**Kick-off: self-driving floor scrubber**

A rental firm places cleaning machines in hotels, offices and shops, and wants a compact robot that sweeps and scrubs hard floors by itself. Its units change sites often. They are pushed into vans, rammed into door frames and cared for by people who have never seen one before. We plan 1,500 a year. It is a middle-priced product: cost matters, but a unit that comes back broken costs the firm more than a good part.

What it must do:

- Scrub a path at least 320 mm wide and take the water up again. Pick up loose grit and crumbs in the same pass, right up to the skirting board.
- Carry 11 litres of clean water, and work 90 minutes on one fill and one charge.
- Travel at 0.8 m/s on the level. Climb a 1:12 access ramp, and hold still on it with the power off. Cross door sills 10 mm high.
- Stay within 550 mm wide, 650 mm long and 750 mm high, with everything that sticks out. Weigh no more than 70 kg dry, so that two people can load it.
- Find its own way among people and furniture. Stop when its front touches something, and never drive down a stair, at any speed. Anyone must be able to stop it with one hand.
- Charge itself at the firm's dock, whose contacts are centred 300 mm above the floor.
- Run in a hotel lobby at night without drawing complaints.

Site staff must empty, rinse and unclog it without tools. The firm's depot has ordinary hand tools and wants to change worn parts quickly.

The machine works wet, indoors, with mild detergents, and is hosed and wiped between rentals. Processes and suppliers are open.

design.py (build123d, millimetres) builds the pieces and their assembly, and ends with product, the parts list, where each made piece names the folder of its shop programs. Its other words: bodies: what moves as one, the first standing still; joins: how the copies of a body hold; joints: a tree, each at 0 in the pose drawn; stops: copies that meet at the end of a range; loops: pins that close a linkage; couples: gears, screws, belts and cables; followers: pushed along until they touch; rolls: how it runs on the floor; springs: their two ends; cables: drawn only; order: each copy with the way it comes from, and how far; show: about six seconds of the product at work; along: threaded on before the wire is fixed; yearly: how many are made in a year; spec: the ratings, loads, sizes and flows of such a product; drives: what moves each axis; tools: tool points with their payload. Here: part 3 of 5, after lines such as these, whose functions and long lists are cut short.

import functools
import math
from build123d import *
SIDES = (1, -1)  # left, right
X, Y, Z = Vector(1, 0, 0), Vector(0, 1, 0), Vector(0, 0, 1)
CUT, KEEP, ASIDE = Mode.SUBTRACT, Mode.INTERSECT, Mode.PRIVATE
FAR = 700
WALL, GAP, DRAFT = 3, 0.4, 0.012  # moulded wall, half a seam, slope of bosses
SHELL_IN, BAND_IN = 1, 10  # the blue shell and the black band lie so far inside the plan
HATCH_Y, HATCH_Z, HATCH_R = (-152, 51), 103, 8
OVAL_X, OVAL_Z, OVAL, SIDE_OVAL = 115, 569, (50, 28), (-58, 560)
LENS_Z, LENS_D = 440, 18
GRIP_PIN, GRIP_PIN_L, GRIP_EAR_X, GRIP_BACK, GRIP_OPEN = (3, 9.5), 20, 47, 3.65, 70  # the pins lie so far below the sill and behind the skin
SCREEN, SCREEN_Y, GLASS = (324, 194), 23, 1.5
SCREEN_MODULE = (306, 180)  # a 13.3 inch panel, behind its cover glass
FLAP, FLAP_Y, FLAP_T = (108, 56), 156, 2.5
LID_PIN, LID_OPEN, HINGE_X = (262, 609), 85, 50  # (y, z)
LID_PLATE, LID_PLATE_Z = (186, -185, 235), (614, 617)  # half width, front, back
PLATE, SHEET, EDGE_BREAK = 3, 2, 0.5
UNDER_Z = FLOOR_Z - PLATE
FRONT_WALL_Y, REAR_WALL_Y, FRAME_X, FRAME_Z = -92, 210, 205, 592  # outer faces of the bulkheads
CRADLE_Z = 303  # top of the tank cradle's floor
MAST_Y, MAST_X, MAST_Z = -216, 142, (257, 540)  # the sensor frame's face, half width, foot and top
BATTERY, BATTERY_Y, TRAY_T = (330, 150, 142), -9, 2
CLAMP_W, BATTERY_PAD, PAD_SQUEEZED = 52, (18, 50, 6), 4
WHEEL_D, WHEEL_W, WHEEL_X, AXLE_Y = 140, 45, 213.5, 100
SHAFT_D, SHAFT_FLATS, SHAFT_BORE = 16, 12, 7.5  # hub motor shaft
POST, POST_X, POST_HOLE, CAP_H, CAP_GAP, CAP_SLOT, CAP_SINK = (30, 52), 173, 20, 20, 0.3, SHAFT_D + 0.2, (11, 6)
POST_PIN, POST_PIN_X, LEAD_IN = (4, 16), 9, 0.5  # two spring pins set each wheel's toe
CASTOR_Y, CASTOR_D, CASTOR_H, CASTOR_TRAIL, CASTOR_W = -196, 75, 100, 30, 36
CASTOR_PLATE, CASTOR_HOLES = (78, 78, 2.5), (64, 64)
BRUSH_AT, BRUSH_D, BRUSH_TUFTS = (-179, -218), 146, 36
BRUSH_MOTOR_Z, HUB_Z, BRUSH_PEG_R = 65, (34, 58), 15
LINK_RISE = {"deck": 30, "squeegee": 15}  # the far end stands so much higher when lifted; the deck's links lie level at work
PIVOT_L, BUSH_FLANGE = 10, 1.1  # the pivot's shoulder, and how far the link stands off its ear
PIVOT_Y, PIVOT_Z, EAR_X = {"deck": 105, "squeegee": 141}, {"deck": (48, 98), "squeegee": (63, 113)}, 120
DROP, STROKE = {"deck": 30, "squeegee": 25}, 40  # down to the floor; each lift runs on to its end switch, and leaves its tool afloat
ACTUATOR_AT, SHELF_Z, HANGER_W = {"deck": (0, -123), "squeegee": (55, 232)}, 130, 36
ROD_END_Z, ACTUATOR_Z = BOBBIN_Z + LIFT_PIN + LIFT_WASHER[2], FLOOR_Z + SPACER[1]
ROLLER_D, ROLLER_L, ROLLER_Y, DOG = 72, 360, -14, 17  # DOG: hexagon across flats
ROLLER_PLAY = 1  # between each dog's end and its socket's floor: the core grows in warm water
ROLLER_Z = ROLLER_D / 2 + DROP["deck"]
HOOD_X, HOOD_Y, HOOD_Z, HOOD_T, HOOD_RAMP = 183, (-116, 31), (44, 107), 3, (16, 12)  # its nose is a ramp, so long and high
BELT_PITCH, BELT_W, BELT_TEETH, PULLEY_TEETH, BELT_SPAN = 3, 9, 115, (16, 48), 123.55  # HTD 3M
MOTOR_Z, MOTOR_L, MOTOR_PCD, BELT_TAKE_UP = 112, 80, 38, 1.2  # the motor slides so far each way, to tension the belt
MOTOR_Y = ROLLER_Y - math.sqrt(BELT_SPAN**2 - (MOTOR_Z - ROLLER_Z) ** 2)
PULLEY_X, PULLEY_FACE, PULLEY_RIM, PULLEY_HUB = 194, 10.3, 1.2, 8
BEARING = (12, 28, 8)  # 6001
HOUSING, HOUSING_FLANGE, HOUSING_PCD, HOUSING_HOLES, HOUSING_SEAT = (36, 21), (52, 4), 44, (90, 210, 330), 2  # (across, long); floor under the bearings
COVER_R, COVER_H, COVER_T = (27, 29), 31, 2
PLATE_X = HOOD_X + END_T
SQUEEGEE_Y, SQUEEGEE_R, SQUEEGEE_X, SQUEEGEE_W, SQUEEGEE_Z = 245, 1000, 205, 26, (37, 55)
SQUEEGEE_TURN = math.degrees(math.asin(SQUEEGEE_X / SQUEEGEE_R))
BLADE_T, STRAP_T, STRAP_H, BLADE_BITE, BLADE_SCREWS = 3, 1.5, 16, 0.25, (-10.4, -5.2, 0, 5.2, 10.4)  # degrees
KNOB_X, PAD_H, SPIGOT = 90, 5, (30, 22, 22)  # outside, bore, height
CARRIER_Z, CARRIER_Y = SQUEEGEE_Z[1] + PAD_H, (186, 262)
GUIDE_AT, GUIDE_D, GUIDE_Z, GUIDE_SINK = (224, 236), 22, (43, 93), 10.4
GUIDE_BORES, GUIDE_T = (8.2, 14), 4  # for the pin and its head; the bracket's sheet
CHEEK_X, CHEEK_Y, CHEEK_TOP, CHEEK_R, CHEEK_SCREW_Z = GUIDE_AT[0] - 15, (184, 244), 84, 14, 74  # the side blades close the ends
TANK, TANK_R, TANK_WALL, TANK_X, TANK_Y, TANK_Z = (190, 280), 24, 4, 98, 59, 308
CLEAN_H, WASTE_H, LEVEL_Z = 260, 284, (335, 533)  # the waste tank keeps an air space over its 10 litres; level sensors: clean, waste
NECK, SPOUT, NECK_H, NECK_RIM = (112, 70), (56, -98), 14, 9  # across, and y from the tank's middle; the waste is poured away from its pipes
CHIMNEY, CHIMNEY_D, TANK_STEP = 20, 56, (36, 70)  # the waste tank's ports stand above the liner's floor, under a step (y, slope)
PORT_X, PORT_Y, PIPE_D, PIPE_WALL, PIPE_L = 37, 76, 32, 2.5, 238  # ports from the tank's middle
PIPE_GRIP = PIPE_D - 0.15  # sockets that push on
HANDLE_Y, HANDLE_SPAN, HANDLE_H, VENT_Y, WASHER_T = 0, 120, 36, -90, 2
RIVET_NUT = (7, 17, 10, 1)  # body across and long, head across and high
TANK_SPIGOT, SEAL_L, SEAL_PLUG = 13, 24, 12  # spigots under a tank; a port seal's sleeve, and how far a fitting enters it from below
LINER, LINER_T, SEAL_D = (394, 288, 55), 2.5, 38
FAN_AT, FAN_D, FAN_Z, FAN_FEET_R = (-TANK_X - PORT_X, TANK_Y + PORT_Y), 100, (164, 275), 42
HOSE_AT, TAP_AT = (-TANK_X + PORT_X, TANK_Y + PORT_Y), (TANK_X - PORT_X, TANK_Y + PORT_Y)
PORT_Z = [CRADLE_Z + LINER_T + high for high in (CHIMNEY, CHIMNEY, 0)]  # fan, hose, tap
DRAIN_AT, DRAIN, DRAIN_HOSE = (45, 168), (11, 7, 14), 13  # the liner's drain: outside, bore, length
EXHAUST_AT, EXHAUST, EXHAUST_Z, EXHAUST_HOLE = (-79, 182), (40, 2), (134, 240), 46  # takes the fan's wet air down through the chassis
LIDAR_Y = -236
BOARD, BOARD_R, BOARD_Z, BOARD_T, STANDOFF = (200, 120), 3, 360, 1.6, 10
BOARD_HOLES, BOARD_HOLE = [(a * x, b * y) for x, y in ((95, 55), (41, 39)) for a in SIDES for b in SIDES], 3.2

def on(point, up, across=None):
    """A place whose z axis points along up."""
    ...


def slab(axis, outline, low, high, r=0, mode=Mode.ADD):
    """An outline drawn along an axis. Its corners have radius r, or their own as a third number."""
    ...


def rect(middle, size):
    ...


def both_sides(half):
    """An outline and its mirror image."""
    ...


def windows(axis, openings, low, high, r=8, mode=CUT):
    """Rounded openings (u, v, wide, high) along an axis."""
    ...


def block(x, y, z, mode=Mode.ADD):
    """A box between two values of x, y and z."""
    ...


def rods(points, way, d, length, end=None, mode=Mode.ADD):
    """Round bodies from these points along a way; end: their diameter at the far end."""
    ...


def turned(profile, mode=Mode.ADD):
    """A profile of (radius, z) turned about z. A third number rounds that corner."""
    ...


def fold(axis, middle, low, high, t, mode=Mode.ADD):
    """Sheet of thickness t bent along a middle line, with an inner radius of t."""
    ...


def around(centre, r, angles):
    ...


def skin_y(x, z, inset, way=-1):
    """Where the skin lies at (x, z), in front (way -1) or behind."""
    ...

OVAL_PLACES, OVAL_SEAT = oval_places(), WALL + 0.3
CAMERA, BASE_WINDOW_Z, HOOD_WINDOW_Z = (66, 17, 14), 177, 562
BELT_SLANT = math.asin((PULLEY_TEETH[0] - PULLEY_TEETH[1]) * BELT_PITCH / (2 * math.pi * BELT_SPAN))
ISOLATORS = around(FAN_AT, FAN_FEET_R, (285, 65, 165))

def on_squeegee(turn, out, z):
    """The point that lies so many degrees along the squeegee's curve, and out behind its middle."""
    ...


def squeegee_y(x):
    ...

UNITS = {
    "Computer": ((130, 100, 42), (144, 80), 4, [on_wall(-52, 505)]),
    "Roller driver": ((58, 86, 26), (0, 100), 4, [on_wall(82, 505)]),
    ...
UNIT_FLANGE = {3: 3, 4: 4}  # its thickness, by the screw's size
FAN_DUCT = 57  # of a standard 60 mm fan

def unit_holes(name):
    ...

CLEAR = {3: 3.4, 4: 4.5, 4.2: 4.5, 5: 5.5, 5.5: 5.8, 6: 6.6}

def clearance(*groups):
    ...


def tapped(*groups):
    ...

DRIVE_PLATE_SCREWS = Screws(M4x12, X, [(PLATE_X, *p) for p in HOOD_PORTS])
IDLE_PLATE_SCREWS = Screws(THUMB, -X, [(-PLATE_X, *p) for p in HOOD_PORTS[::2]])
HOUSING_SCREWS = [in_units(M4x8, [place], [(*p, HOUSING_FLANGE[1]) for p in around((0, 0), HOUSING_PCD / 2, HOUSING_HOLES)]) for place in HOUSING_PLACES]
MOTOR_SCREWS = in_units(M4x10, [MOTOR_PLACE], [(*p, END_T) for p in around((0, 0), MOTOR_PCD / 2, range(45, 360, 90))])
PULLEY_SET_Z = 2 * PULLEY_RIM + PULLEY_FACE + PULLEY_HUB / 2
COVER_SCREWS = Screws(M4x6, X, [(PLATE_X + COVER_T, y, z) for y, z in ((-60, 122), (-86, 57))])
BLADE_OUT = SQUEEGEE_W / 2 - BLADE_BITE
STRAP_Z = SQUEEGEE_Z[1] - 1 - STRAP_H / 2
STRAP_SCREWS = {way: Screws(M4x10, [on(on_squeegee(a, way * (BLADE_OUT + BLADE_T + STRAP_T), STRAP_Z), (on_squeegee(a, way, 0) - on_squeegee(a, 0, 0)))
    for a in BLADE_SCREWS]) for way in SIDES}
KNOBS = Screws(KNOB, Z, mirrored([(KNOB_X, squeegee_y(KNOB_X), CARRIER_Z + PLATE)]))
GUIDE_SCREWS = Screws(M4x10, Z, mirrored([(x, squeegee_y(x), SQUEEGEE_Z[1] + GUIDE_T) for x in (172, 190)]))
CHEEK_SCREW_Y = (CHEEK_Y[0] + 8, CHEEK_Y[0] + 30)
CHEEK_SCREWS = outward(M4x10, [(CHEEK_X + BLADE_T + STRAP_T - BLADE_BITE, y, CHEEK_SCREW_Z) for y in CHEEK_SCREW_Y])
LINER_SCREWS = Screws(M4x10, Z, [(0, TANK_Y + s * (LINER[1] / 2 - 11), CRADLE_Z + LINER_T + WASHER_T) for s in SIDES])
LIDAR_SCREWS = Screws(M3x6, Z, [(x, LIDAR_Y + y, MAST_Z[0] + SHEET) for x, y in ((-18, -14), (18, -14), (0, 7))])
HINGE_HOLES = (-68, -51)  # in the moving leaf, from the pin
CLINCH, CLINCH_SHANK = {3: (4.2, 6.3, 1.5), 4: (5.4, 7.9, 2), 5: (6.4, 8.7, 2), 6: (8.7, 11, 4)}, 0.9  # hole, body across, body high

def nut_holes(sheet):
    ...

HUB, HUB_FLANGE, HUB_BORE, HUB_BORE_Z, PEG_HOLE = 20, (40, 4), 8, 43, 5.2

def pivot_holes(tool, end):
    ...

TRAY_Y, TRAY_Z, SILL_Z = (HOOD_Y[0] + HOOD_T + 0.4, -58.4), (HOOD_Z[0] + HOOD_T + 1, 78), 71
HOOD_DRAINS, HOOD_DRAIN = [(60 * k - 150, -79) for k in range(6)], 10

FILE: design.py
def make_end_plate(side):
    """The left one carries the motor. The right one arches over the tray's way out; it and the roller pass the hatch with the deck lifted."""
    (front, back), (low, high), (run, rise) = HOOD_Y, HOOD_Z, HOOD_RAMP
    top, nose, skid, post, arch = UNDER_Z - 5, MOTOR_Y - 29, low - 2, TRAY_Y[1] + 1.4, TRAY_Z[1] + 1.5
    if side > 0:
        outline = [(front - 1, low + rise), (front + run, skid), (back + 1, skid), (back + 1, high + 1), (MOTOR_Y + 20, top), (nose, top, 20),
            (nose, 2 * MOTOR_Z - top, 20), (front - 1, 2 * MOTOR_Z - top - 4)]
    else:
        outline = [(post, skid), (back - 3, skid), (back - 3, HATCH_Z - 0.5), (front + 16, HATCH_Z - 0.5), (front - 2, arch, 2), (post, arch, 1)]
    motor_holes = [(MOTOR_Y, MOTOR_Z, 25.2), *((p.position.Y, p.position.Z, CLEAR[4]) for p in MOTOR_SCREWS.places)]
    motor_slots = [(y, z, d + 2 * BELT_TAKE_UP, d) for y, z, d in motor_holes]
    with BuildPart() as plate:
        slab("x", outline, *sorted((side * HOOD_X, side * PLATE_X)), 4)
        windows("x", [(ROLLER_Y, ROLLER_Z, HOUSING[0] + 0.2, HOUSING[0] + 0.2)] + motor_slots * (side > 0), -FAR, FAR, r=20)
        tapped(HOUSING_SCREWS[side < 0], *[COVER_SCREWS] * (side > 0))
        clearance(DRIVE_PLATE_SCREWS if side > 0 else IDLE_PLATE_SCREWS)
    return plate.part


BEARING_Z = -HOUSING_SEAT - 2 * BEARING[2]  # the inner end of the bearing pair, from the end plate's face
DOG_L, SPINDLE_Z, SPINDLE_NECK, SPINDLE_FLAT = 20, -HOUSING[1] - 1, 16, 5.5
SPINDLE_TIP = {True: PULLEY_X - PLATE_X + PULLEY_SET_Z + PULLEY_HUB / 2, False: 0}
JOURNAL, SEAT, SEAT_SHOULDER = BEARING[0] + 0.01, BEARING[1] - 0.02, 22  # k6 and N7, for the 6001


def make_bearing_housing():
    (d, long), (flange, thick), bore = HOUSING, HOUSING_FLANGE, SEAT / 2
    with BuildPart() as housing:
        turned([(SEAT_SHOULDER / 2, thick), (flange / 2, thick), (flange / 2, 0), (d / 2, 0), (d / 2, 0.5 - long), (d / 2 - 0.5, -long), (bore + 0.5, -long),
            (bore, 0.5 - long), (bore, -HOUSING_SEAT), (SEAT_SHOULDER / 2, -HOUSING_SEAT)])
        rods([(*p, 0) for p in around((0, 0), HOUSING_PCD / 2, HOUSING_HOLES)], Z, CLEAR[4], thick, mode=CUT)
    return housing.part


def make_spindle(driven):
    """A hexagon dog for the roller, and a journal for two 6001 bearings and the pulley."""
    tip, r, foot = SPINDLE_TIP[driven], JOURNAL / 2, SPINDLE_Z - DOG_L
    with BuildPart() as spindle:
        with BuildSketch(Plane.XY.offset(SPINDLE_Z)):
            RegularPolygon(DOG / 2, 6, major_radius=False)
        extrude(amount=-DOG_L)
        turned([(DOG / 2 - 1, foot), (DOG / 2 + 3, foot), (DOG / 2 + 3, foot + 4)], CUT)
        turned([(0, SPINDLE_Z), (SPINDLE_NECK / 2, SPINDLE_Z), (SPINDLE_NECK / 2, BEARING_Z), (r, BEARING_Z), (r, tip - 0.8), (r - 0.8, tip), (0, tip)])
        if driven:
            block((SPINDLE_FLAT, r), (-r, r), (tip - PULLEY_HUB, tip), CUT)
    return spindle.part


TRAY_WALL, TRAY_MOUTH = 1.8, both_sides([(HOOD_X - 10, SILL_Z - 0.5), (HOOD_X - 9, TRAY_Z[1] + 1)])  # the mouth faces the roller
TRAY_SLOT, TRAY_PULL = (2.4, 16, 20), (32, 30, 20)  # drains: wide, long, pitch; pull tab: long, wide, finger hole


def tray_body(deep, top):
    """The tray as a solid, that far under its face; its front edge follows the hood's ramp."""
    (front, back), low, (run, rise) = TRAY_Y, TRAY_Z[0], HOOD_RAMP
    with BuildPart() as body:
        with BuildSketch(Plane.XY.offset(top)):
            with Locations((0, (front + back) / 2)):
                RectangleRounded(2 * (HOOD_X - 0.6 - deep), back - front - 2 * deep, 4 - deep)
        extrude(amount=low + deep - top, taper=1)
        heel = HOOD_Y[0] + run + 1 + deep * math.hypot(run, rise) / rise
        slab("x", [(heel + run, low - rise), (heel - 2 * run, low + 2 * rise), (heel - 2 * run, low - rise)], -FAR, FAR, mode=CUT)
        fillet(body.faces().filter_by(lambda f: f.normal_at().Z < -0.2).edges(), 1.5 * TRAY_WALL - deep)
    return body.part


def make_tray():
    """Holds 0.35 l under its sill and 0.5 l to its rim, and drains. A pip under it clicks into the hood's last drain hole."""
    (long, wide, finger), (x, y), (low, top) = TRAY_PULL, HOOD_DRAINS[0], TRAY_Z
    with BuildPart() as tray:
        add(tray_body(0, top))
        middle = (-HOOD_X - long / 2, TRAY_Y[1] - 4 - wide / 2)
        slab("z", rect(middle, (long + 4, wide)), top - 2, top, 1.5)
        rods([(*middle, top)], -Z, finger, 2, mode=CUT)
        add(tray_body(TRAY_WALL, top), mode=CUT)
        slab("y", TRAY_MOUTH, TRAY_Y[1] - 3, TRAY_Y[1] + 1, mode=CUT)
        windows("z", [(k * TRAY_SLOT[2], y, *TRAY_SLOT[:2]) for k in range(-7, 8)], low, low + TRAY_WALL)
        rods([(x - HOOD_DRAIN / 2 + 1.8, y, low)], -Z, 6.2, 1.6, 1.6)
    return tray.part

def cover_body(deep, foot):
    """The belt cover as a solid, that far under its face."""
    (a, b), (p, q) = (r - deep for r in COVER_R), (complex(MOTOR_Y, MOTOR_Z), complex(ROLLER_Y, ROLLER_Z))
    way = (q - p) / abs(q - p)
    normals = [way * complex((a - b) / abs(q - p), s * math.sqrt(1 - ((a - b) / abs(q - p)) ** 2)) for s in SIDES]
    at = lambda v: (v.real, v.imag)
    with BuildPart() as body:
        with BuildSketch(Plane.YZ.offset(foot)):
            with BuildLine():
                for n in normals:
                    Line(at(p + a * n), at(q + b * n))
                ThreePointArc(at(p + a * normals[0]), at(p - a * way), at(p + a * normals[1]))
                ThreePointArc(at(q + b * normals[0]), at(q + b * way), at(q + b * normals[1]))
            make_face()
        extrude(amount=PLATE_X + COVER_H - deep - foot, dir=X, taper=1)
        fillet(body.edges().group_by(Axis.X)[-1], 1.5 * COVER_T - deep)
    return body.part


def make_belt_cover():
    with BuildPart() as cover:
        add(cover_body(0, PLATE_X))
        for place in COVER_SCREWS.places:
            ear = place.position - X * COVER_T
            with BuildSketch(Plane.YZ.offset(PLATE_X)) as lug:
                SlotCenterPoint(((ear.Y + (MOTOR_Y + ROLLER_Y) / 2) / 2, (ear.Z + (MOTOR_Z + ROLLER_Z) / 2) / 2), (ear.Y, ear.Z), 12)
            extrude(lug.sketch, COVER_T)
        add(cover_body(COVER_T, PLATE_X), mode=CUT)
        clearance(COVER_SCREWS)
    return cover.part


# ---------------------------------------------------------------- squeegee
def curved(section, turn, mode=Mode.ADD):
    """A section of (out behind the middle, z), swept along the squeegee's curve by turn to each side."""
    face = Face(Wire.make_polygon([on_squeegee(turn, out, z) for out, z in section]))
    return revolve(face, Axis((0, SQUEEGEE_Y - SQUEEGEE_R, 0), Z), 2 * turn, mode=mode)


def drafted_ends(body, turn, z, lean):
    """Cuts both ends of a curved body, so many degrees from its middle at height z, with draft."""
    for s in SIDES:
        at = on_squeegee(s * turn, 0, z)
        body = body.split(Plane(at, z_dir=(on_squeegee(s * (turn - 0.001), 0, z) - at).normalized() + Z * lean))
    return body


SQUEEGEE_ROOF, GATE_PAD = 5, (16, 5)


def make_squeegee_body(drilled=True):
    (low, high), half, (outer, bore, tall) = SQUEEGEE_Z, SQUEEGEE_W / 2, SPIGOT
    with BuildPart() as body:
        add(drafted_ends(curved(both_sides([(half - 0.5, low), (half, high)]), SQUEEGEE_TURN + 1, ASIDE), SQUEEGEE_TURN, high, 0.03))
        channel = curved(both_sides([(half - 5.4, low - 1), (half - 6, high - SQUEEGEE_ROOF - 1.5), (half - 7.5, high - SQUEEGEE_ROOF)]), SQUEEGEE_TURN, ASIDE)
        add(drafted_ends(channel, SQUEEGEE_TURN - 0.35, low, -0.04), mode=CUT)
        with BuildSketch(Plane.XY.offset(high)) as pad:
            with Locations((0, SQUEEGEE_Y + outer / 2 - 2)):
                Rectangle(GATE_PAD[0], 6)
        extrude(pad.sketch, GATE_PAD[1], taper=1.5)
        rods([(0, SQUEEGEE_Y, high)], Z, outer + 1, tall, outer - 0.4)  # takes the suction hose's cuff
        rods([p.position - Z * (PLATE + PAD_H) for p in KNOBS.places], Z, 14, PAD_H, 13.6)
        rods([p.position - Z * PLATE for p in KNOBS.places], -Z, 4.6, PAD_H + 3, 3.8, CUT)
        rods([(0, SQUEEGEE_Y, high)], Z, bore - 0.6, tall, bore + 0.8, CUT)
        with BuildSketch(Plane.XY.offset(high)) as throat:
            with Locations((0, SQUEEGEE_Y)):
                SlotOverall(bore - 1.5, 10.4)
        extrude(throat.sketch, -SQUEEGEE_ROOF - 1, taper=-2, mode=CUT)
        if drilled:
            tapped(KNOBS, GUIDE_SCREWS, *STRAP_SCREWS.values())
    return body.part


BLADE_Z = (DROP["squeegee"], SQUEEGEE_Z[1] - 1)
CHEEK = [(CHEEK_Y[0], BLADE_Z[0], 3), (CHEEK_Y[1], BLADE_Z[0], CHEEK_R), (CHEEK_Y[1], CHEEK_TOP, 3), (CHEEK_Y[0], CHEEK_TOP, 3)]
NOTCHES, NOTCH = (-8, -2.7, 2.7, 8), (4, 5)  # let water in under the front blade; degrees, then wide and high


def make_blade(way):
    with BuildPart() as blade:
        curved([(way * (BLADE_OUT + t), z) for t, z in rect((BLADE_T / 2, sum(BLADE_Z) / 2), (BLADE_T, BLADE_Z[1] - BLADE_Z[0]))], SQUEEGEE_TURN)
        clearance(STRAP_SCREWS[way])
        for turn in NOTCHES * (way < 0):
            with Locations(Location(on_squeegee(turn, -BLADE_OUT, BLADE_Z[0]), (0, 0, -turn))):
                Box(NOTCH[0], 4 * BLADE_T, 2 * NOTCH[1], mode=CUT)
    return blade.part


def make_strap(way):
    """Rolled from round-edged strip: hands take it off at each change of blades."""
    with BuildPart() as strap:
        curved([(way * (BLADE_OUT + BLADE_T + t), z) for t, z in rect((STRAP_T / 2, STRAP_Z), (STRAP_T, STRAP_H))], SQUEEGEE_TURN)
        fillet(strap.edges().filter_by(GeomType.CIRCLE), EDGE_BREAK)
        clearance(STRAP_SCREWS[way])
    return strap.part


def make_squeegee_carrier():
    """The knobs grip in slots that are open to the rear, so that a snagged squeegee pulls off."""
    (front, back), x, z, top = CARRIER_Y, EAR_X - PLATE / 2, CARRIER_Z + PLATE / 2, PIVOT_Z["squeegee"][1] + LINK_RISE["squeegee"] + 10
    with BuildPart() as carrier:
        fold("y", [(-x, top), (-x, z), (x, z), (x, top)], front, front + 40, PLATE)
        slab("z", both_sides([(EAR_X - 13, front + 4), (EAR_X - 13, back - 4, 10)]), CARRIER_Z, CARRIER_Z + PLATE)
        windows("z", [(0, back, 44, 2 * (back - SQUEEGEE_Y) + 44)], 0, FAR, r=22)
        rods([(*ACTUATOR_AT["squeegee"], CARRIER_Z)], Z, 15, PLATE, mode=CUT)  # lets the lift pin and its key through
        pivot_holes("squeegee", 1)
        windows("z", [(s * KNOB_X, squeegee_y(KNOB_X) + 20, CLEAR[6], 40 + CLEAR[6]) for s in SIDES], 0, FAR)
        nut_holes("Squeegee carrier-1")
    return carrier.part


def make_guide_bracket(side):
    (x, y), web, foot, arm = GUIDE_AT, CHEEK_X - GUIDE_T / 2, SQUEEGEE_Z[1] + GUIDE_T / 2, GUIDE_Z[1] + 0.2 + GUIDE_T / 2
    with BuildPart() as bracket:
        fold("y", [(side * (x - 60), foot), (side * web, foot), (side * web, arm), (side * (x + 8), arm)], y - 19, y + 8, GUIDE_T)
        slab("x", rect(((CHEEK_Y[0] + y) / 2, CHEEK_SCREW_Z), (y - CHEEK_Y[0], 16)), *sorted((side * (CHEEK_X - GUIDE_T), side * CHEEK_X)), 3)
        rods([(side * x, y, GUIDE_Z[1])], Z, 6, 2 * GUIDE_T, mode=CUT)
        clearance(GUIDE_SCREWS)
        tapped(CHEEK_SCREWS)
    return bracket.part


def make_side_blade():
    """Drawn flat: x runs backward along the robot, y upward."""
    with BuildPart() as blade:
        slab("z", CHEEK, 0, BLADE_T)
        rods([(y, CHEEK_SCREW_Z, 0) for y in CHEEK_SCREW_Y], Z, CLEAR[4], BLADE_T, mode=CUT)
    return blade.part


def make_side_strap():
    with BuildPart() as strap:
        slab("z", rect((sum(CHEEK_SCREW_Y) / 2, CHEEK_SCREW_Z), (CHEEK_SCREW_Y[1] - CHEEK_SCREW_Y[0] + 12, STRAP_H)), 0, STRAP_T, 3)
        rods([(y, CHEEK_SCREW_Z, 0) for y in CHEEK_SCREW_Y], Z, CLEAR[4], STRAP_T, mode=CUT)
    return strap.part


def make_guide_roller():
    r, bore, sink, tall = GUIDE_D / 2, GUIDE_BORES[0] / 2, GUIDE_BORES[1] / 2, GUIDE_Z[1] - GUIDE_Z[0]
    with BuildPart() as roller:
        turned([(bore, GUIDE_SINK), (sink, GUIDE_SINK), (sink, 0), (r - 1, 0), (r, 1), (r, tall - 1), (r - 1, tall), (bore, tall)])
    return roller.part


# ---------------------------------------------------------------- tanks
TANK_PARTING = 200


def tank_height(clean):
    return CLEAN_H if clean else WASTE_H


def tank_necks(clean):
    return [NECK] if clean else [NECK, SPOUT]


def tank_body(deep, clean):
    """The closed tank, that far under its face."""
    (wide, long), tall, (step, slope) = TANK, tank_height(clean), TANK_STEP
    with BuildPart() as tank:
        with BuildSketch(Plane.XY.offset(TANK_PARTING)) as waist:
            RectangleRounded(wide - 2 * deep, long - 2 * deep, TANK_R - deep)
        extrude(waist.sketch, tall - deep - TANK_PARTING, taper=0.6)
        extrude(waist.sketch, deep - TANK_PARTING, taper=0.6)
        if not clean:
            foot, run = step - deep * math.tan(math.radians(slope / 2)), CHIMNEY / math.tan(math.radians(slope))
            slab("x", [(-FAR, deep), (foot, deep, 14 - deep), (foot + run, CHIMNEY + deep, 8 + deep), (FAR, CHIMNEY + deep), (FAR, FAR), (-FAR, FAR)], -FAR, FAR, mode=KEEP)
        floor = tank.faces().filter_by(lambda f: f.normal_at().Z < -0.2)
        rim = [edge for edge in floor.edges() if sum(edge in face.edges() for face in floor) == 1]
        fillet(rim + tank.edges().group_by(Axis.Z)[-1], 10 - deep)
        necks = [(d / 2 - deep, y) for d, y in tank_necks(clean)]
        for r, y in necks:
            rods([(0, y, tall - deep)], Z, 2 * r, NECK_H, 2 * r - 0.6)
        fillet(tank.edges().group_by(Axis.Z)[-1], 7 - deep)
        if deep:
            fillet(tank.edges().filter_by(GeomType.CIRCLE).filter_by(lambda e: any(abs(e.radius - r) < 0.01 for r, _ in necks)), deep - 0.1)
    return tank.part


def tank_ports(clean):
    return [(-PORT_X, PORT_Y, 0)] if clean else [(s * PORT_X, PORT_Y, CHIMNEY) for s in SIDES]


def tank_holes(clean):
    """(x, y, across) for the handle's rivet nuts, and the clean tank's vent."""
    return [(s * HANDLE_SPAN / 2, HANDLE_Y, RIVET_NUT[0]) for s in SIDES] + [(0, VENT_Y, CLEAR[4])] * clean


def make_tank(clean):
    with BuildPart() as tank:
        add(tank_body(0, clean))
        add(tank_body(TANK_WALL, clean), mode=CUT)
        for d, y in tank_necks(clean):
            rods([(0, y, tank_height(clean) + NECK_H - 2 * TANK_WALL)], Z, d - 2 * NECK_RIM, NECK_H, mode=CUT)
        rods(tank_ports(clean), Z, PIPE_D, 2 * TANK_WALL, mode=CUT)
        for x, y, d in tank_holes(clean):
            rods([(x, y, tank_height(clean))], -Z, d, 2 * TANK_WALL, mode=CUT)
    return tank.part


def make_tank_cap(neck):
    """Stretches by 2 % over a neck."""
    r = round(0.49 * neck, 1)
    with BuildPart() as cap:
        turned([(0, 0), (r - 2, 0), (r, -2), (r, 2 - NECK_H), (r + 3, 2 - NECK_H), (r + 3, 0), (r, 3), (0, 3)])
        slab("z", both_sides([(14, -r - 1), (12, -r - 16, 6)]), 2 - NECK_H, 5 - NECK_H)
    return cap.part


def make_standpipe():
    """Its lower end stands out under the tank's step, and plugs into a port seal."""
    with BuildPart() as pipe:
        turned(rect(((PIPE_D - PIPE_WALL) / 2, (CHIMNEY - TANK_SPIGOT + PIPE_L) / 2), (PIPE_WALL, PIPE_L - CHIMNEY + TANK_SPIGOT)))
    return pipe.part


def liner_body(deep, top):
    """The tub as a solid, that far under its outer face, less the two chimneys."""
    with BuildPart() as tub:
        with BuildSketch(Plane.XY.offset(CRADLE_Z + deep)):
            with Locations((0, TANK_Y)):
                RectangleRounded(LINER[0] - 2 * deep - 2, LINER[1] - 2 * deep, TANK_R + 2 - deep)
        extrude(amount=top - CRADLE_Z - deep, taper=-1)
        across = CHIMNEY_D + 2 * (deep - LINER_T)
        rods([(*at, CRADLE_Z + deep) for at in (FAN_AT, HOSE_AT)], Z, across + 1, CHIMNEY, across, CUT)
        floor, roofs, _ = tub.edges().filter_by(Plane.XY).group_by(Axis.Z)
        fillet(floor, 1.5 * LINER_T - deep)
        fillet(roofs, 0.5 * LINER_T + deep)
    return tub.part


def make_liner():
    """Keeps drips off the battery, and drains them to the floor."""
    top = CRADLE_Z + LINER[2]
    with BuildPart() as liner:
        add(liner_body(0, top))
        add(liner_body(LINER_T, top), mode=CUT)
        for x in (s * (TANK_X + k * 70) for s in SIDES for k in SIDES):  # the tanks stand on ribs
            slab("y", [(x + u, z) for u, z in both_sides([(1, CRADLE_Z + 1), (0.9, TANK_Z)])], TANK_Y - 115, TANK_Y + 115)
        slab("y", both_sides([(1.2, CRADLE_Z + 1), (0.8, TANK_Z + 20)]), TANK_Y - 110, TANK_Y + 110)
        floor = liner.faces().filter_by_position(Axis.Z, CRADLE_Z + LINER_T - 0.01, CRADLE_Z + LINER_T + 0.01)
        fillet([edge for rib in floor[0].inner_wires() for edge in rib.edges().filter_by(GeomType.LINE)], LINER_T / 4)
        rods([(*at, z) for at, z in zip((FAN_AT, HOSE_AT, TAP_AT), PORT_Z)], -Z, SEAL_D, LINER_T, mode=CUT)
        outer, bore, long = DRAIN
        rods([(*DRAIN_AT, CRADLE_Z)], -Z, outer, long, outer - 0.4)
        rods([(*DRAIN_AT, CRADLE_Z + LINER_T)], -Z, bore + 0.4, long + LINER_T, bore, CUT)
        clearance(LINER_SCREWS)
    return liner.part


def make_port_seal():
    """Stretches by 2.5 % over two spigots of 32: a tank's from above, with a lead-in, and a fitting's from below."""
    bore, thick = PIPE_D / 2 - 0.4, 2
    with BuildPart() as seal:
        turned([(bore + 2.5, thick), (24, thick), (24, 0), (SEAL_D / 2, 0), (SEAL_D / 2, -SEAL_L), (bore, -SEAL_L), (bore, 0)])
    return seal.part


def make_exhaust_pipe():
    with BuildPart() as pipe:
        Cylinder(EXHAUST[0] / 2, EXHAUST_Z[1] - EXHAUST_Z[0], align=(Align.CENTER, Align.CENTER, Align.MIN))
        Hole(EXHAUST[0] / 2 - EXHAUST[1])
    return pipe.part


SILENCER = (EXHAUST[0] - 2 * EXHAUST[1] + 1, 27, 100)  # lines the exhaust pipe: outside, bore, length


def make_silencer():
    with BuildPart() as foam:
        Cylinder(SILENCER[0] / 2, SILENCER[2], align=(Align.CENTER, Align.CENTER, Align.MIN))
        Hole(SILENCER[1] / 2)
    return foam.part


def make_board():
    with BuildPart() as board:
        slab("z", rect((0, 0), BOARD), 0, BOARD_T, BOARD_R)
        rods([(*p, 0) for p in BOARD_HOLES], Z, BOARD_HOLE, BOARD_T, mode=CUT)
    return board.part


# ---------------------------------------------------------------- bought parts
@functools.cache
def make_screw(kind):
    """Head on z = 0, shank downward."""
    style = kind.split()[0]
    d, length = (float(v) for v in kind.split()[-1].lstrip("M").split("x"))
    r = d / 2
    head = {"Button": [(1.9 * r, 0), (1.9 * r, 0.17 * r), (1.5 * r, 0.7 * r), (0.8 * r, 1.1 * r), (0, 1.1 * r)], "Cap": [(5, 0), (5, 5.4), (4.4, 6), (0, 6)],
        "Tapping": [(1.9 * r, 0), (1.9 * r, 0.85 * r), (1.2 * r, 1.6 * r), (0, 1.6 * r)],
            "Set": [(0, 0)], "Thumb": [(2 * r, 0), (2 * r, 3 * r), (4 * r, 3 * r), (4 * r, 4.75 * r), (0, 4.75 * r)], "Star": [(6, 0), (6, 10), (12.5, 12), (12.5, 19), (0, 20)]}[style]
    tip = (0.4, 0.8 * d) if style == "Tapping" else (0.8 * r, 0.24 * r)
    with BuildPart() as screw:
        turned([(0, -length), (tip[0], -length), (r, tip[1] - length), (r, 0), *head])
        if style == "Star":
            rods([(*p, 9) for p in around((0, 0), 14, range(0, 360, 72))], Z, 9, 12, mode=CUT)
        elif style != "Thumb":
            with BuildSketch(Plane.XY.offset(head[-1][1])):
                RegularPolygon(0.55 * r, 6)
            extrude(amount=-0.7 * r, mode=CUT)
    return screw.part


@functools.cache
def make_round(*profile):
    """Washers, bushes, rings, pins and the like, from a profile of (radius, z)."""
    with BuildPart() as part:
        turned(profile)
    return part.part


def make_tube(outer, bore, low, high):
    return make_round((bore / 2, low), (outer / 2, low), (outer / 2, high), (bore / 2, high))


def make_shoulder_screw(long, d=6):
    """ISO 7379; the shoulder stands on z = 0."""
    thread, tip, head, high = {6: (2.5, -9.5, 5, 4.5), 8: (3, -11, 6.5, 5.5)}[d]
    return make_round((0, tip), (thread, tip), (thread, 0), (d / 2, 0), (d / 2, long), (head, long), (head, long + high), (head / 3, long + high),
        (head / 3, long + 2), (0, long + 2))


def make_bush():
    """6 x 8 x 10, drawn at its least length and with the oversize that it is sold with."""
    return make_round((3.03, 0.1), (6, 0.1), (6, BUSH_FLANGE), (4.02, BUSH_FLANGE), (4.02, PIVOT_L - 0.1), (3.03, PIVOT_L - 0.1))


def make_clinch_nut(d):
    hole, across, high = CLINCH[d]
    return make_round((d / 2, -CLINCH_SHANK), (hole / 2, -CLINCH_SHANK), (hole / 2, 0), (across / 2, 0), (across / 2, high), (d / 2, high))


def make_unit(name):
    """A boxed unit on its flange."""
    (wide, long, tall), span, d, _ = UNITS[name]
    thick = UNIT_FLANGE[d]
    with BuildPart() as unit:
        slab("z", rect((0, 0), (max(wide, span[0] + 2.4 * d), max(long, span[1] + 2.4 * d))), 0, thick, 2)
        if name == "Water pump":
            rods([(-wide / 2, 0, tall - long / 2 - 2)], X, long - 6, wide - 24)
            block((wide / 2 - 26, wide / 2), (-long / 2, long / 2), (thick, tall))
        elif name == "Loudspeaker":
            rods([(0, 0, thick)], Z, 30, tall - thick, wide)
            rods([(0, 0, tall)], -Z, wide - 6, 10, 16, CUT)
        elif name == "Cooling fan":
            rods([(0, 0, thick)], Z, wide - 0.4, tall - thick)
        else:
            slab("z", rect((0, 0), (wide, long)), thick, tall, 3)
        if name in ("Computer", "Wheel driver", "Roller driver"):  # cooling fins
            windows("z", [(x, 0, 4, long + 10) for x in range(10 - wide // 2, wide // 2 - 8, 8)], tall - 8, tall)
        if name == "Cooling fan":
            rods([(0, 0, 0)], Z, FAN_DUCT, tall, mode=CUT)
            rods([(0, 0, 0)], Z, 24, tall)
            with PolarLocations(wide / 3, 7):
                with Locations(Location((0, 0, tall / 2), (35, 0, 0))):
                    Box(wide / 3 - 1, 12, 1)
        if name == "Face camera":
            reach = MAST_Y - skin_y(0, LENS_Z, BAND_IN)
            rods([(0, 0, tall)], Z, LENS_D - 1.5, reach - tall)
            rods([(0, 0, reach)], -Z, 12, 1.5, 7, CUT)
        if name == "Charging contacts":
            windows("z", [(s * 20, 0, 28, 14) for s in SIDES], tall, tall + 1, r=2, mode=Mode.ADD)
        if name == "Drop sensor":  # its lead leaves through the chassis
            rods([(0, 0, 0)], -Z, 7.6, PLATE + 2)
        if name == "Level sensor":  # its nose looks through the bulkhead at the tank
            rods([(0, 0, 0)], -Z, 18, PLATE + 2.5)
        rods([(x, y, 0) for x, y, _ in unit_holes(name)], Z, CLEAR[d], thick, mode=CUT)
    return unit.part


def make_hub_stator():
    """Shaft and windings; the wheel's middle is z = 0, outward is +z."""
    end = POST_X - POST[0] / 2 - 1 - WHEEL_X
    with BuildPart() as stator:
        turned([(0, 15), (7.5, 15), (7.5, 10), (14, 10), (14, 2), (30, 2), (30, 12), (50, 12), (50, -12), (30, -12), (30, -2), (14, -2), (14, -10),
            (SHAFT_D / 2, -10), (SHAFT_D / 2, end), (SHAFT_BORE / 2, end), (SHAFT_BORE / 2, -4), (0, -4)])
        for s in SIDES:
            block((-SHAFT_D, SHAFT_D), (s * SHAFT_FLATS / 2, s * SHAFT_D), (end, end + POST[0] + 2), CUT)
    return stator.part


def make_wheel_brake():
    """On the stator's web; springs press its disc on the rotor's side plate until the coil is fed."""
    return make_round((17.5, 2), (30, 2), (30, 12), (29, 12), (29, 14.8), (17.5, 14.8))


def make_hub_rotor():
    half, shaft = WHEEL_W / 2, SHAFT_D / 2 + 0.05
    with BuildPart() as rotor:
        turned([(0, half - 2), (26, half - 2), (30, half - 4), (50, half - 4), (53, half - 1), (58, half - 1), (58, 1 - half), (53, 1 - half), (50, 3 - half),
            (20, 3 - half), (18, -half), (shaft, -half),
                (shaft, -10.1), (17, -10.1), (17, -15), (50.6, -15), (50.6, 15), (17, 15), (17, 10.1), (7.55, 10.1), (7.55, 15.2), (0, 15.2)])
    return rotor.part


def make_tyre():
    r, half = WHEEL_D / 2, WHEEL_W / 2
    with BuildPart() as tyre:
        with BuildSketch(Plane.XZ) as section:
            Polygon((58, -half), (r, -half), (r, half), (58, half), align=None)
            fillet(section.vertices().group_by(Axis.X)[-1], 6)
            with Locations([(r, s * 7) for s in SIDES]):
                Rectangle(3, 2, mode=CUT)
        revolve(axis=Axis.Z)
    return tyre.part


CASTOR_AXLE = (0, CASTOR_TRAIL, CASTOR_D / 2 - CASTOR_H)


def make_castor_plate():
    wide, long, t = CASTOR_PLATE
    with BuildPart() as plate:
        slab("z", rect((0, 0), (wide, long)), -t, 0, 6)
        rods([(*p, -t) for p in rect((0, 0), CASTOR_HOLES)], Z, CLEAR[6], t, mode=CUT)
        turned([(0, -t), (18, -t), (23, -6.9), (5, -6.9), (5, -14.2), (7.5, -14.2), (5, -16.5), (0, -16.5)])  # ball race and king pin
    return plate.part


def make_castor_fork():
    x, (_, y, z) = CASTOR_W / 2 + 2.25, CASTOR_AXLE
    with BuildPart() as fork:
        fold("y", [(-x, z - 12), (-x, -12.75), (x, -12.75), (x, z - 12)], -25, 45, 2.5)
        slab("x", [(-25, -11), (25, -11), (y + 13, z - 11, 10), (y - 8, z - 11, 10), (-25, -20)], -30, 30, mode=KEEP)
        rods([(0, 0, -11.5)], Z, 50, 4.5, 46)
        rods([(0, 0, -20)], Z, 10.2, 20, mode=CUT)
        rods([(-x, y, z)], X, 8, 2 * x)
        rods([(x + 1.25, y, z), (-x - 5.25, y, z)], X, 13, 4)
    return fork.part


def make_castor_wheel():
    r, half = CASTOR_D / 2, CASTOR_W / 2
    side = [(4.1, half + 0.8), (9, half + 0.8), (9, 10), (26, 10), (28, half), (r - 3, half), (r - 1, half - 1), (r, half - 3)]
    return make_round(*side, *((u, -v) for u, v in side[::-1]))


def make_motor_body(d, long, pilot, shaft, screws, place, grip):
    """A round motor under z = 0, with a pilot and tapped holes in its face."""
    with BuildPart() as motor:
        turned([(0, -long), (d / 2 - 2, -long), (d / 2, 2 - long), (d / 2, -0.42 * long), (d / 2 - 0.6, -0.41 * long), (d / 2, -0.4 * long), (d / 2, 0),
            (pilot / 2, 0), (pilot / 2, 2), (shaft / 2 + 0.05, 2), (shaft / 2 + 0.05, -15), (0, -15)])
        add([rod.moved(place.inverse()) for rod in screws.rods(screws.d, screws.length + 2 - grip, grip)], mode=CUT)
    return motor.part


def make_motor_shaft(d, long, flat):
    with BuildPart() as shaft:
        turned([(0, -14.9), (d / 2 - 0.01, -14.9), (d / 2 - 0.01, long - 0.5), (d / 2 - 0.5, long), (0, long)])
        block((d / 2 - 0.5, d), (-d, d), (long - flat, long), CUT)
    return shaft.part


BRUSH_MOTOR_PLACE = on((*BRUSH_AT, BRUSH_MOTOR_Z), -Z, -X)


def make_side_brush():
    """A disc with two drive pegs, and splayed tufts. They are drawn as the floor bends them: free, they hang 5 lower."""
    top, root, way = HUB_Z[0], Vector(44, 0, HUB_Z[0] - 5), X.rotate(Axis.Y, 55)
    with BuildPart() as tuft:
        with BuildLine():
            TangentArc(root, (BRUSH_D / 2 - 1.2, 0, 1.67), tangent=way)
        with BuildSketch(Plane(root, z_dir=way)):
            Circle(2)
        sweep()
    with BuildPart() as brush:
        turned([(2.75, top), (46, top), (48, top - 3), (44, top - 9), (36, top - 9), (32, top - 4), (2.75, top - 4)])
        rods([(s * BRUSH_PEG_R, 0, top) for s in SIDES], Z, 5, HUB_FLANGE[1])
        with PolarLocations(0, BRUSH_TUFTS):
            add(tuft.part)
    return brush.part


def make_roller():
    """A core with hexagon sockets and twelve rows of bristles; its axis is z."""
    with BuildPart() as roller:
        with BuildSketch(Plane.XY.offset(-ROLLER_L / 2)):
            Circle(23)
            with PolarLocations(ROLLER_D / 2 - 9.2, 12):
                Polygon((-9, -1.8), (9, -3.5), (9, 3.5), (-9, 1.8), align=None)
        extrude(amount=ROLLER_L)
        rods([(0, 0, -140)], Z, 38, 280, mode=CUT)
        rods([(0, 0, -ROLLER_L / 2)], Z, 10, ROLLER_L, mode=CUT)
        for s in SIDES:
            rods([(0, 0, s * (PLATE_X + SPINDLE_Z - 1))], s * Z, HOUSING[0] + 3, 30, mode=CUT)
            with BuildSketch(Plane.XY.offset(s * (PLATE_X + SPINDLE_Z - DOG_L - ROLLER_PLAY))):
                RegularPolygon(DOG / 2 + 0.1, 6, major_radius=False)
            extrude(amount=s * 30, mode=CUT)
    return roller.part


def make_pulley(teeth, bore, hub, set_screw):
    r, width = teeth * BELT_PITCH / (2 * math.pi) - 0.38, 2 * PULLEY_RIM + PULLEY_FACE
    with BuildPart() as pulley:
        with BuildSketch(Plane.XY.offset(PULLEY_RIM)):
            Circle(r)
            with PolarLocations(r, teeth):
                Polygon((0.5, 1.3), (-0.5, 1.05), (-1.3, 0.5), (-1.3, -0.5), (-0.5, -1.05), (0.5, -1.3), align=None, mode=CUT)
        extrude(amount=PULLEY_FACE)
        rods([(0, 0, 0), (0, 0, width - PULLEY_RIM)], Z, 2 * r + 3.5, PULLEY_RIM)
        rods([(0, 0, width)], Z, hub, PULLEY_HUB)
        rods([(0, 0, 0)], Z, bore, width + PULLEY_HUB, mode=CUT)
        rods([(0, 0, PULLEY_SET_Z)], X, set_screw, hub, mode=CUT)
    return pulley.part


def make_belt():
    """HTD 3M, round a small pulley at the origin and a large one along x."""
    (r1, r2), a = (n * BELT_PITCH / (2 * math.pi) for n in PULLEY_TEETH), BELT_SLANT
    run = BELT_SPAN * math.cos(a)

    def point(s, out):
        s %= BELT_TEETH * BELT_PITCH
        for long, x, r, turn, bent in ((run, 0, r1, math.pi / 2 - a, 0), (r2 * (math.pi - 2 * a), BELT_SPAN, r2, math.pi / 2 - a, 1),
            (run, BELT_SPAN, r2, a - math.pi / 2, 0), (FAR, 0, r1, a - math.pi / 2, 1)):
            if s < long:
                turn, ahead = (turn - s / r, 0) if bent else (turn, s)
                return x + (r + out) * math.cos(turn) + ahead * math.sin(turn), (r + out) * math.sin(turn) - ahead * math.cos(turn)
            s -= long

    tooth = ((-1.1, -0.38), (-0.8, -1.05), (-0.35, -1.52), (0.35, -1.52), (0.8, -1.05), (1.1, -0.38))
    with BuildPart() as belt:
        with BuildSketch(Plane.XY.offset(-BELT_W / 2)):
            Polygon(*[point(-k * BELT_PITCH / 2, 0.8) for k in range(2 * BELT_TEETH)], align=None)
            Polygon(*[point(-(k + 0.5) * BELT_PITCH - u, out) for k in range(BELT_TEETH) for u, out in tooth], align=None, mode=CUT)
        extrude(amount=BELT_W)
    return belt.part


ACTUATOR_H = 100


def make_actuator():
    with BuildPart() as case:
        slab("z", rect((0, 0), (56, 36)), 0, 4, 4)
        slab("z", rect((0, 0), (36, 36)), 4, ACTUATOR_H, 8)
        rods([(0, 0, 0)], Z, 12.1, 60, mode=CUT)
        rods([(s * 23, 0, 0) for s in SIDES], Z, CLEAR[4], 4, mode=CUT)
    return case.part


def make_actuator_rod():
    end = ROD_END_Z - ACTUATOR_Z
    return make_round((3, end), (6, end), (6, 59.9), (0, 59.9), (0, end + 14), (3, end + 14))


def make_battery():
    with BuildPart() as battery:
        Box(*BATTERY, align=(Align.CENTER, Align.CENTER, Align.MIN))
        fillet(battery.edges(), 3)
        block((-BATTERY[0] / 2 - 12, -BATTERY[0] / 2), (-66, -34), (92, 112))  # socket
    return battery.part


def make_suction_fan():
    """Bypass fan: motor below, impeller above, the inlet on top. Its scroll ends in a socket that looks down."""
    tall, r, mouth = FAN_Z[1] - FAN_Z[0], FAN_D / 2, PORT_Z[0] - SEAL_L + SEAL_PLUG - FAN_Z[0]
    outlet, socket = Vector(*EXHAUST_AT, tall - 20) - Vector(FAN_AT), EXHAUST_Z[1] - FAN_Z[0]
    root = Vector(*around((0, 0), 30, [106])[0], outlet.Z)
    with BuildPart() as fan:
        turned([(0, 0), (r - 1, 0), (r - 1, 12), (33, 12), (33, tall - 50), (r, tall - 44), (r, tall), (PIPE_D / 2, tall + 3), (PIPE_D / 2, mouth), (0, mouth)])
        rods([root], outlet - root, 32, (outlet - root).length)
        rods([(outlet.X, outlet.Y, socket - 14)], Z, EXHAUST[0] + 6, tall - socket + 12)
        turned([(0, tall - 35), (r - 5, tall - 35), (r - 5, tall - 5), (13.5, tall - 5), (13.5, mouth), (0, mouth)], CUT)
        rods([root], outlet - root, 27, (outlet - root).length, mode=CUT)
        rods([(outlet.X, outlet.Y, socket)], Z, EXHAUST[0] - 2 * EXHAUST[1], tall - socket - 5, mode=CUT)
        rods([(outlet.X, outlet.Y, socket)], -Z, EXHAUST[0] + 0.2, 14, mode=CUT)
        rods([(x - FAN_AT[0], y - FAN_AT[1], 0) for x, y in ISOLATORS], Z, 4, 11, mode=CUT)
    return fan.part


def make_float_valve():
    """A ball in a cage beside a cowl that sits on the standpipe. The mist screen on the cage isn't drawn"""
    with BuildPart() as valve:
        turned([(PIPE_GRIP / 2, -15), (19, -15), (19, 26), (0, 26), (0, 23), (13.5, 23), (13.5, 0), (PIPE_GRIP / 2, 0)])
        rods([(0, -38, -38)], Z, 40, 64)
        rods([(0, -38, -35)], Z, 35, 58, mode=CUT)
        rods([(0, 0, 12)], -Y, 18, 30, mode=CUT)
        with Locations([(0, -38, -20)]):
            Box(50, 8, 24, mode=CUT)
            Sphere(15.5)
    return valve.part


def make_sieve():
    """Its rim lies on z = 0, on a ledge in the strainer. The mesh is drawn plain, and the loop that lifts it out is folded down"""
    with BuildPart() as sieve:
        turned([(11.6, 1), (13, 1), (13, 2.6), (11.6, 2.6)])
        block((-20, 20), (-20, 0), (0, 4), CUT)
        turned([(0, -28), (11, -28), (11, 0), (13.6, 0), (13.6, 1.2), (10.2, 1.2), (10.2, -27.2), (0, -27.2)])
    return sieve.part


def make_elbow(d, bore, rise, reach, socket, heel=0):
    """A right-angled fitting: its leg stands on z = 0 and runs on by socket, its mouth looks along -y."""
    with BuildPart() as elbow:
        rods([(0, 0, 0)], Z, d, rise + d / 2)
        if heel:
            fillet(elbow.edges().sort_by(Axis.Z)[-1], heel)
        rods([(0, 0, rise)], -Y, d - 1, reach)
        rods([(0, 0, 0)], -Z, d if socket[0] > d / 2 else socket[0], socket[1])
        rods([(0, 0, -socket[1])], Z, bore, rise + socket[1] + bore / 2 + 0.3, mode=CUT)
        rods([(0, 0, rise)], -Y, bore - 0.4, reach, mode=CUT)
        if socket[0] > d / 2:
            rods([(0, 0, 0)], -Z, *socket, mode=CUT)
    return elbow.part


def make_handle():
    with BuildPart() as handle:
        half = HANDLE_SPAN / 2
        slab("y", both_sides([(half + 9, 0), (half + 9, 6), (half - 7, 6), (half - 12, HANDLE_H, 8)]), -9, 9)
        slab("y", both_sides([(half - 14, -1), (half - 19, HANDLE_H - 8, 4)]), -10, 10, mode=CUT)
        rods([(s * half, 0, 0) for s in SIDES], Z, CLEAR[5], 6, mode=CUT)
    return handle.part


def make_lidar():
    """Hangs head down; its base is z = 0."""
    with BuildPart() as lidar:
        slab("z", rect((0, 0), (48, 48)), -28, 0, 6)
        turned([(0, -28), (22, -28), (22, -39), (17, -41), (17, -56), (15, -58), (0, -58)])
        add([rod.moved(Location((0, -LIDAR_Y, -MAST_Z[0]))) for rod in LIDAR_SCREWS.rods(3, 8)], mode=CUT)
    return lidar.part


def make_depth_camera():
    with BuildPart() as camera:
        slab("z", rect((0, 0), CAMERA), -CAMERA[2], 0, 3)
        rods([(x, 0, 0) for x in (-22, -7, 20)], -Z, 9, 1.5, 6, CUT)
        rods([(s * 22, 0, -CAMERA[2]) for s in SIDES], Z, 3, 6, mode=CUT)
    return camera.part


def make_ultrasonic():
    """Its face is z = 0."""
    with BuildPart() as sensor:
        windows("z", [(0, 0, OVAL[0] - 3, OVAL[1] - 2.4)], -OVAL_SEAT, 0.5, r=20, mode=Mode.ADD)
        windows("z", [(0, 0, OVAL[0] + 5, OVAL[1] + 5)], -OVAL_SEAT - 5, -OVAL_SEAT, r=20, mode=Mode.ADD)
        rods([(s * 10, 0, 0.2) for s in SIDES], Z, 16, 1, mode=CUT)
    return sensor.part


def make_display():
    """Its glass lies on z = 0."""
    with BuildPart() as display:
        slab("z", rect((0, 0), SCREEN), 0, GLASS, 3)
        slab("z", rect((0, 0), SCREEN_MODULE), -10, 0, 1)
    return display.part


STOP_RISE, STOP_TRAVEL = 19, 4


def make_stop_body():
    with BuildPart() as body:
        turned([(0, -16), (11, -16), (11, 0), (14, 0), (14, 5), (10.1, 5), (10.1, -4), (0, -4)])
        slab("z", rect((0, 0), (18, 14)), -45, -16, 3)
    return body.part


def make_stop_head():
    return make_round((0, STOP_TRAVEL - 3), (10, STOP_TRAVEL - 3), (10, 9.05), (15, 9.05), (16, 11.5), (22, 12.5), (22, 16.5), (19, STOP_RISE - 0.5), (0, STOP_RISE))


def make_main_switch():
    """Snaps into the floor of the flap's well, which is z = 0."""
    with BuildPart() as switch:
        block((-10.5, 10.5), (-7.5, 7.5), (0, 2))
        slab("y", [(-8, 2), (8, 2), (8, 6), (0, 3.5)], -5, 5)
        slab("y", both_sides([(9.4, 0), (9.4, -FLAP_T), (10.1, -FLAP_T), (9.4, -8), (9.4, -20)]), -6.3, 6.3)
    return switch.part


def sector(start, end):
    return around((0, 0), 5, (start, end)) + around((0, 0), 10, (end, (start + end) / 2, start))

def make_hinge_leaf(fixed):
    """Friction hinge about x, with a stop at the lid's full opening."""
    foot, plate, stop = FRAME_Z - LID_PIN[1], LID_PLATE_Z[1] - LID_PIN[1], 230
    with BuildPart() as leaf:
        if fixed:
            slab("x", [(-44, foot), (-22, foot), (-22, foot + 8), (-12, foot + 8), (-3, -6), (-7, 0), (-26, -2), (-30, foot + 6), (-44, foot + 6)], 0.1, 20)
            slab("x", [(-44, foot), (-24, foot), (-24, foot + 6), (-44, foot + 6)], -20, 0.1)
            slab("x", sector(200, stop), -20, 0.1)
            rods([(-20, 0, 0)], X, 14.4, 20.1, mode=CUT)
            rods([(0.1, 0, 0)], X, 14, 19.9)
            rods([(-21, 0, 0)], X, 7.96, 22)
            rods([(-22, 0, 0)], X, 11, 1.9)
            rods([(x, -34, foot) for x in (-12, 12)], Z, 5, 6, mode=CUT)
        else:
            slab("x", [(-76, plate), (-22, plate), (-6, 2), (2, 6), (-20, plate + 6), (-76, plate + 6)], -20, 0)
            rods([(-20, 0, 0)], X, 14, 20)
            slab("x", sector(stop + LID_OPEN, stop + LID_OPEN + 30), -20, 0)
            rods([(-20, 0, 0)], X, 8, 20, mode=CUT)
            rods([(-12, y, plate) for y in HINGE_HOLES], Z, 5, 6, mode=CUT)
    return leaf.part


def make_grommet(hole, bore):
    r = hole / 2
    return make_round((bore / 2, -2), (r + 2, -2), (r + 3, 0), (r, 0), (r, PLATE), (r + 3, PLATE), (r + 2, PLATE + 2), (bore / 2, PLATE + 2))


def make_rivet_nut():
    """Its head lies on z = 0. The collar that it folds behind the wall isn't drawn"""
    body, long, head, high = RIVET_NUT
    return make_round((0, -long), (body / 2, -long), (body / 2, 0), (head / 2, 0), (head / 2, high), (2.5, high), (2.5, 1 - long), (0, 1 - long))


def make_spring_pin():
    """Its top is z = 0."""
    d, long = POST_PIN
    with BuildPart() as pin:
        turned([(d / 2 - 0.8, 0), (d / 2 - 0.3, 0), (d / 2, -0.75), (d / 2, 0.75 - long), (d / 2 - 0.3, -long), (d / 2 - 0.8, -long)])
        block((-0.25, 0.25), (0, d), (-long, 0), CUT)
    return pin.part


def make_dowel(d, long):
    """ISO 2338, standing on z = 0."""
    return make_round((0, 0), (0.4 * d, 0), (d / 2, 0.1 * d), (d / 2, long - 0.1 * d), (0.4 * d, long), (0, long))


GRIP_TIPS = ((34.3, -12, -WALL - 0.45), (38.5, 14, -GRIP_BACK - 0.15))  # the spring's legs press on band and flap


def make_grip_spring():
    """A torsion spring on a grip flap's pin, in the flap's frame; its coils are drawn plain."""
    wire, r, deep = 0.6, 2.3, GRIP_PIN[1]
    with BuildPart() as spring:
        rods([(GRIP_TIPS[0][0] - wire, 0, -deep)], X, 2 * r + wire, 9 * wire)
        for x, y, z in GRIP_TIPS:
            root = Vector(x, math.copysign(0.6 * r, y), -deep - 0.75 * r)
            rods([root], Vector(x, y, z) - root, wire, (Vector(x, y, z) - root).length)
        rods([(0, 0, -deep)], X, 2 * r - wire, GRIP_EAR_X, mode=CUT)
    return spring.part


def make_lock_nut(d):
    """ISO 7040, standing on z = 0."""
    flats, body, high = {5: (8, 4.7, 6.2), 6: (10, 5.2, 7)}[d]
    with BuildPart() as nut:
        with BuildSketch():
            RegularPolygon(flats / 2, 6, major_radius=False)
        extrude(amount=body)
        rods([(0, 0, body)], Z, flats - 0.5, high - body)
        Hole(d / 2)
    return nut.part


def make_ear_clamp():
    """Drawn crimped, round a port seal's sleeve."""
    with BuildPart() as clamp:
        rods([(0, 0, 2 - SEAL_L)], Z, SEAL_D + 1, 7)
        block((-4, 4), (0, SEAL_D / 2 + 4), (2 - SEAL_L, 9 - SEAL_L))
        rods([(0, 0, 2 - SEAL_L)], Z, SEAL_D - 0.6, 7, mode=CUT)
    return clamp.part


def make_battery_pad():
    """Drawn squeezed."""
    with BuildPart() as pad:
        Box(*BATTERY_PAD[:2], PAD_SQUEEZED, align=(Align.MAX, Align.CENTER, Align.MIN))
    return pad.part
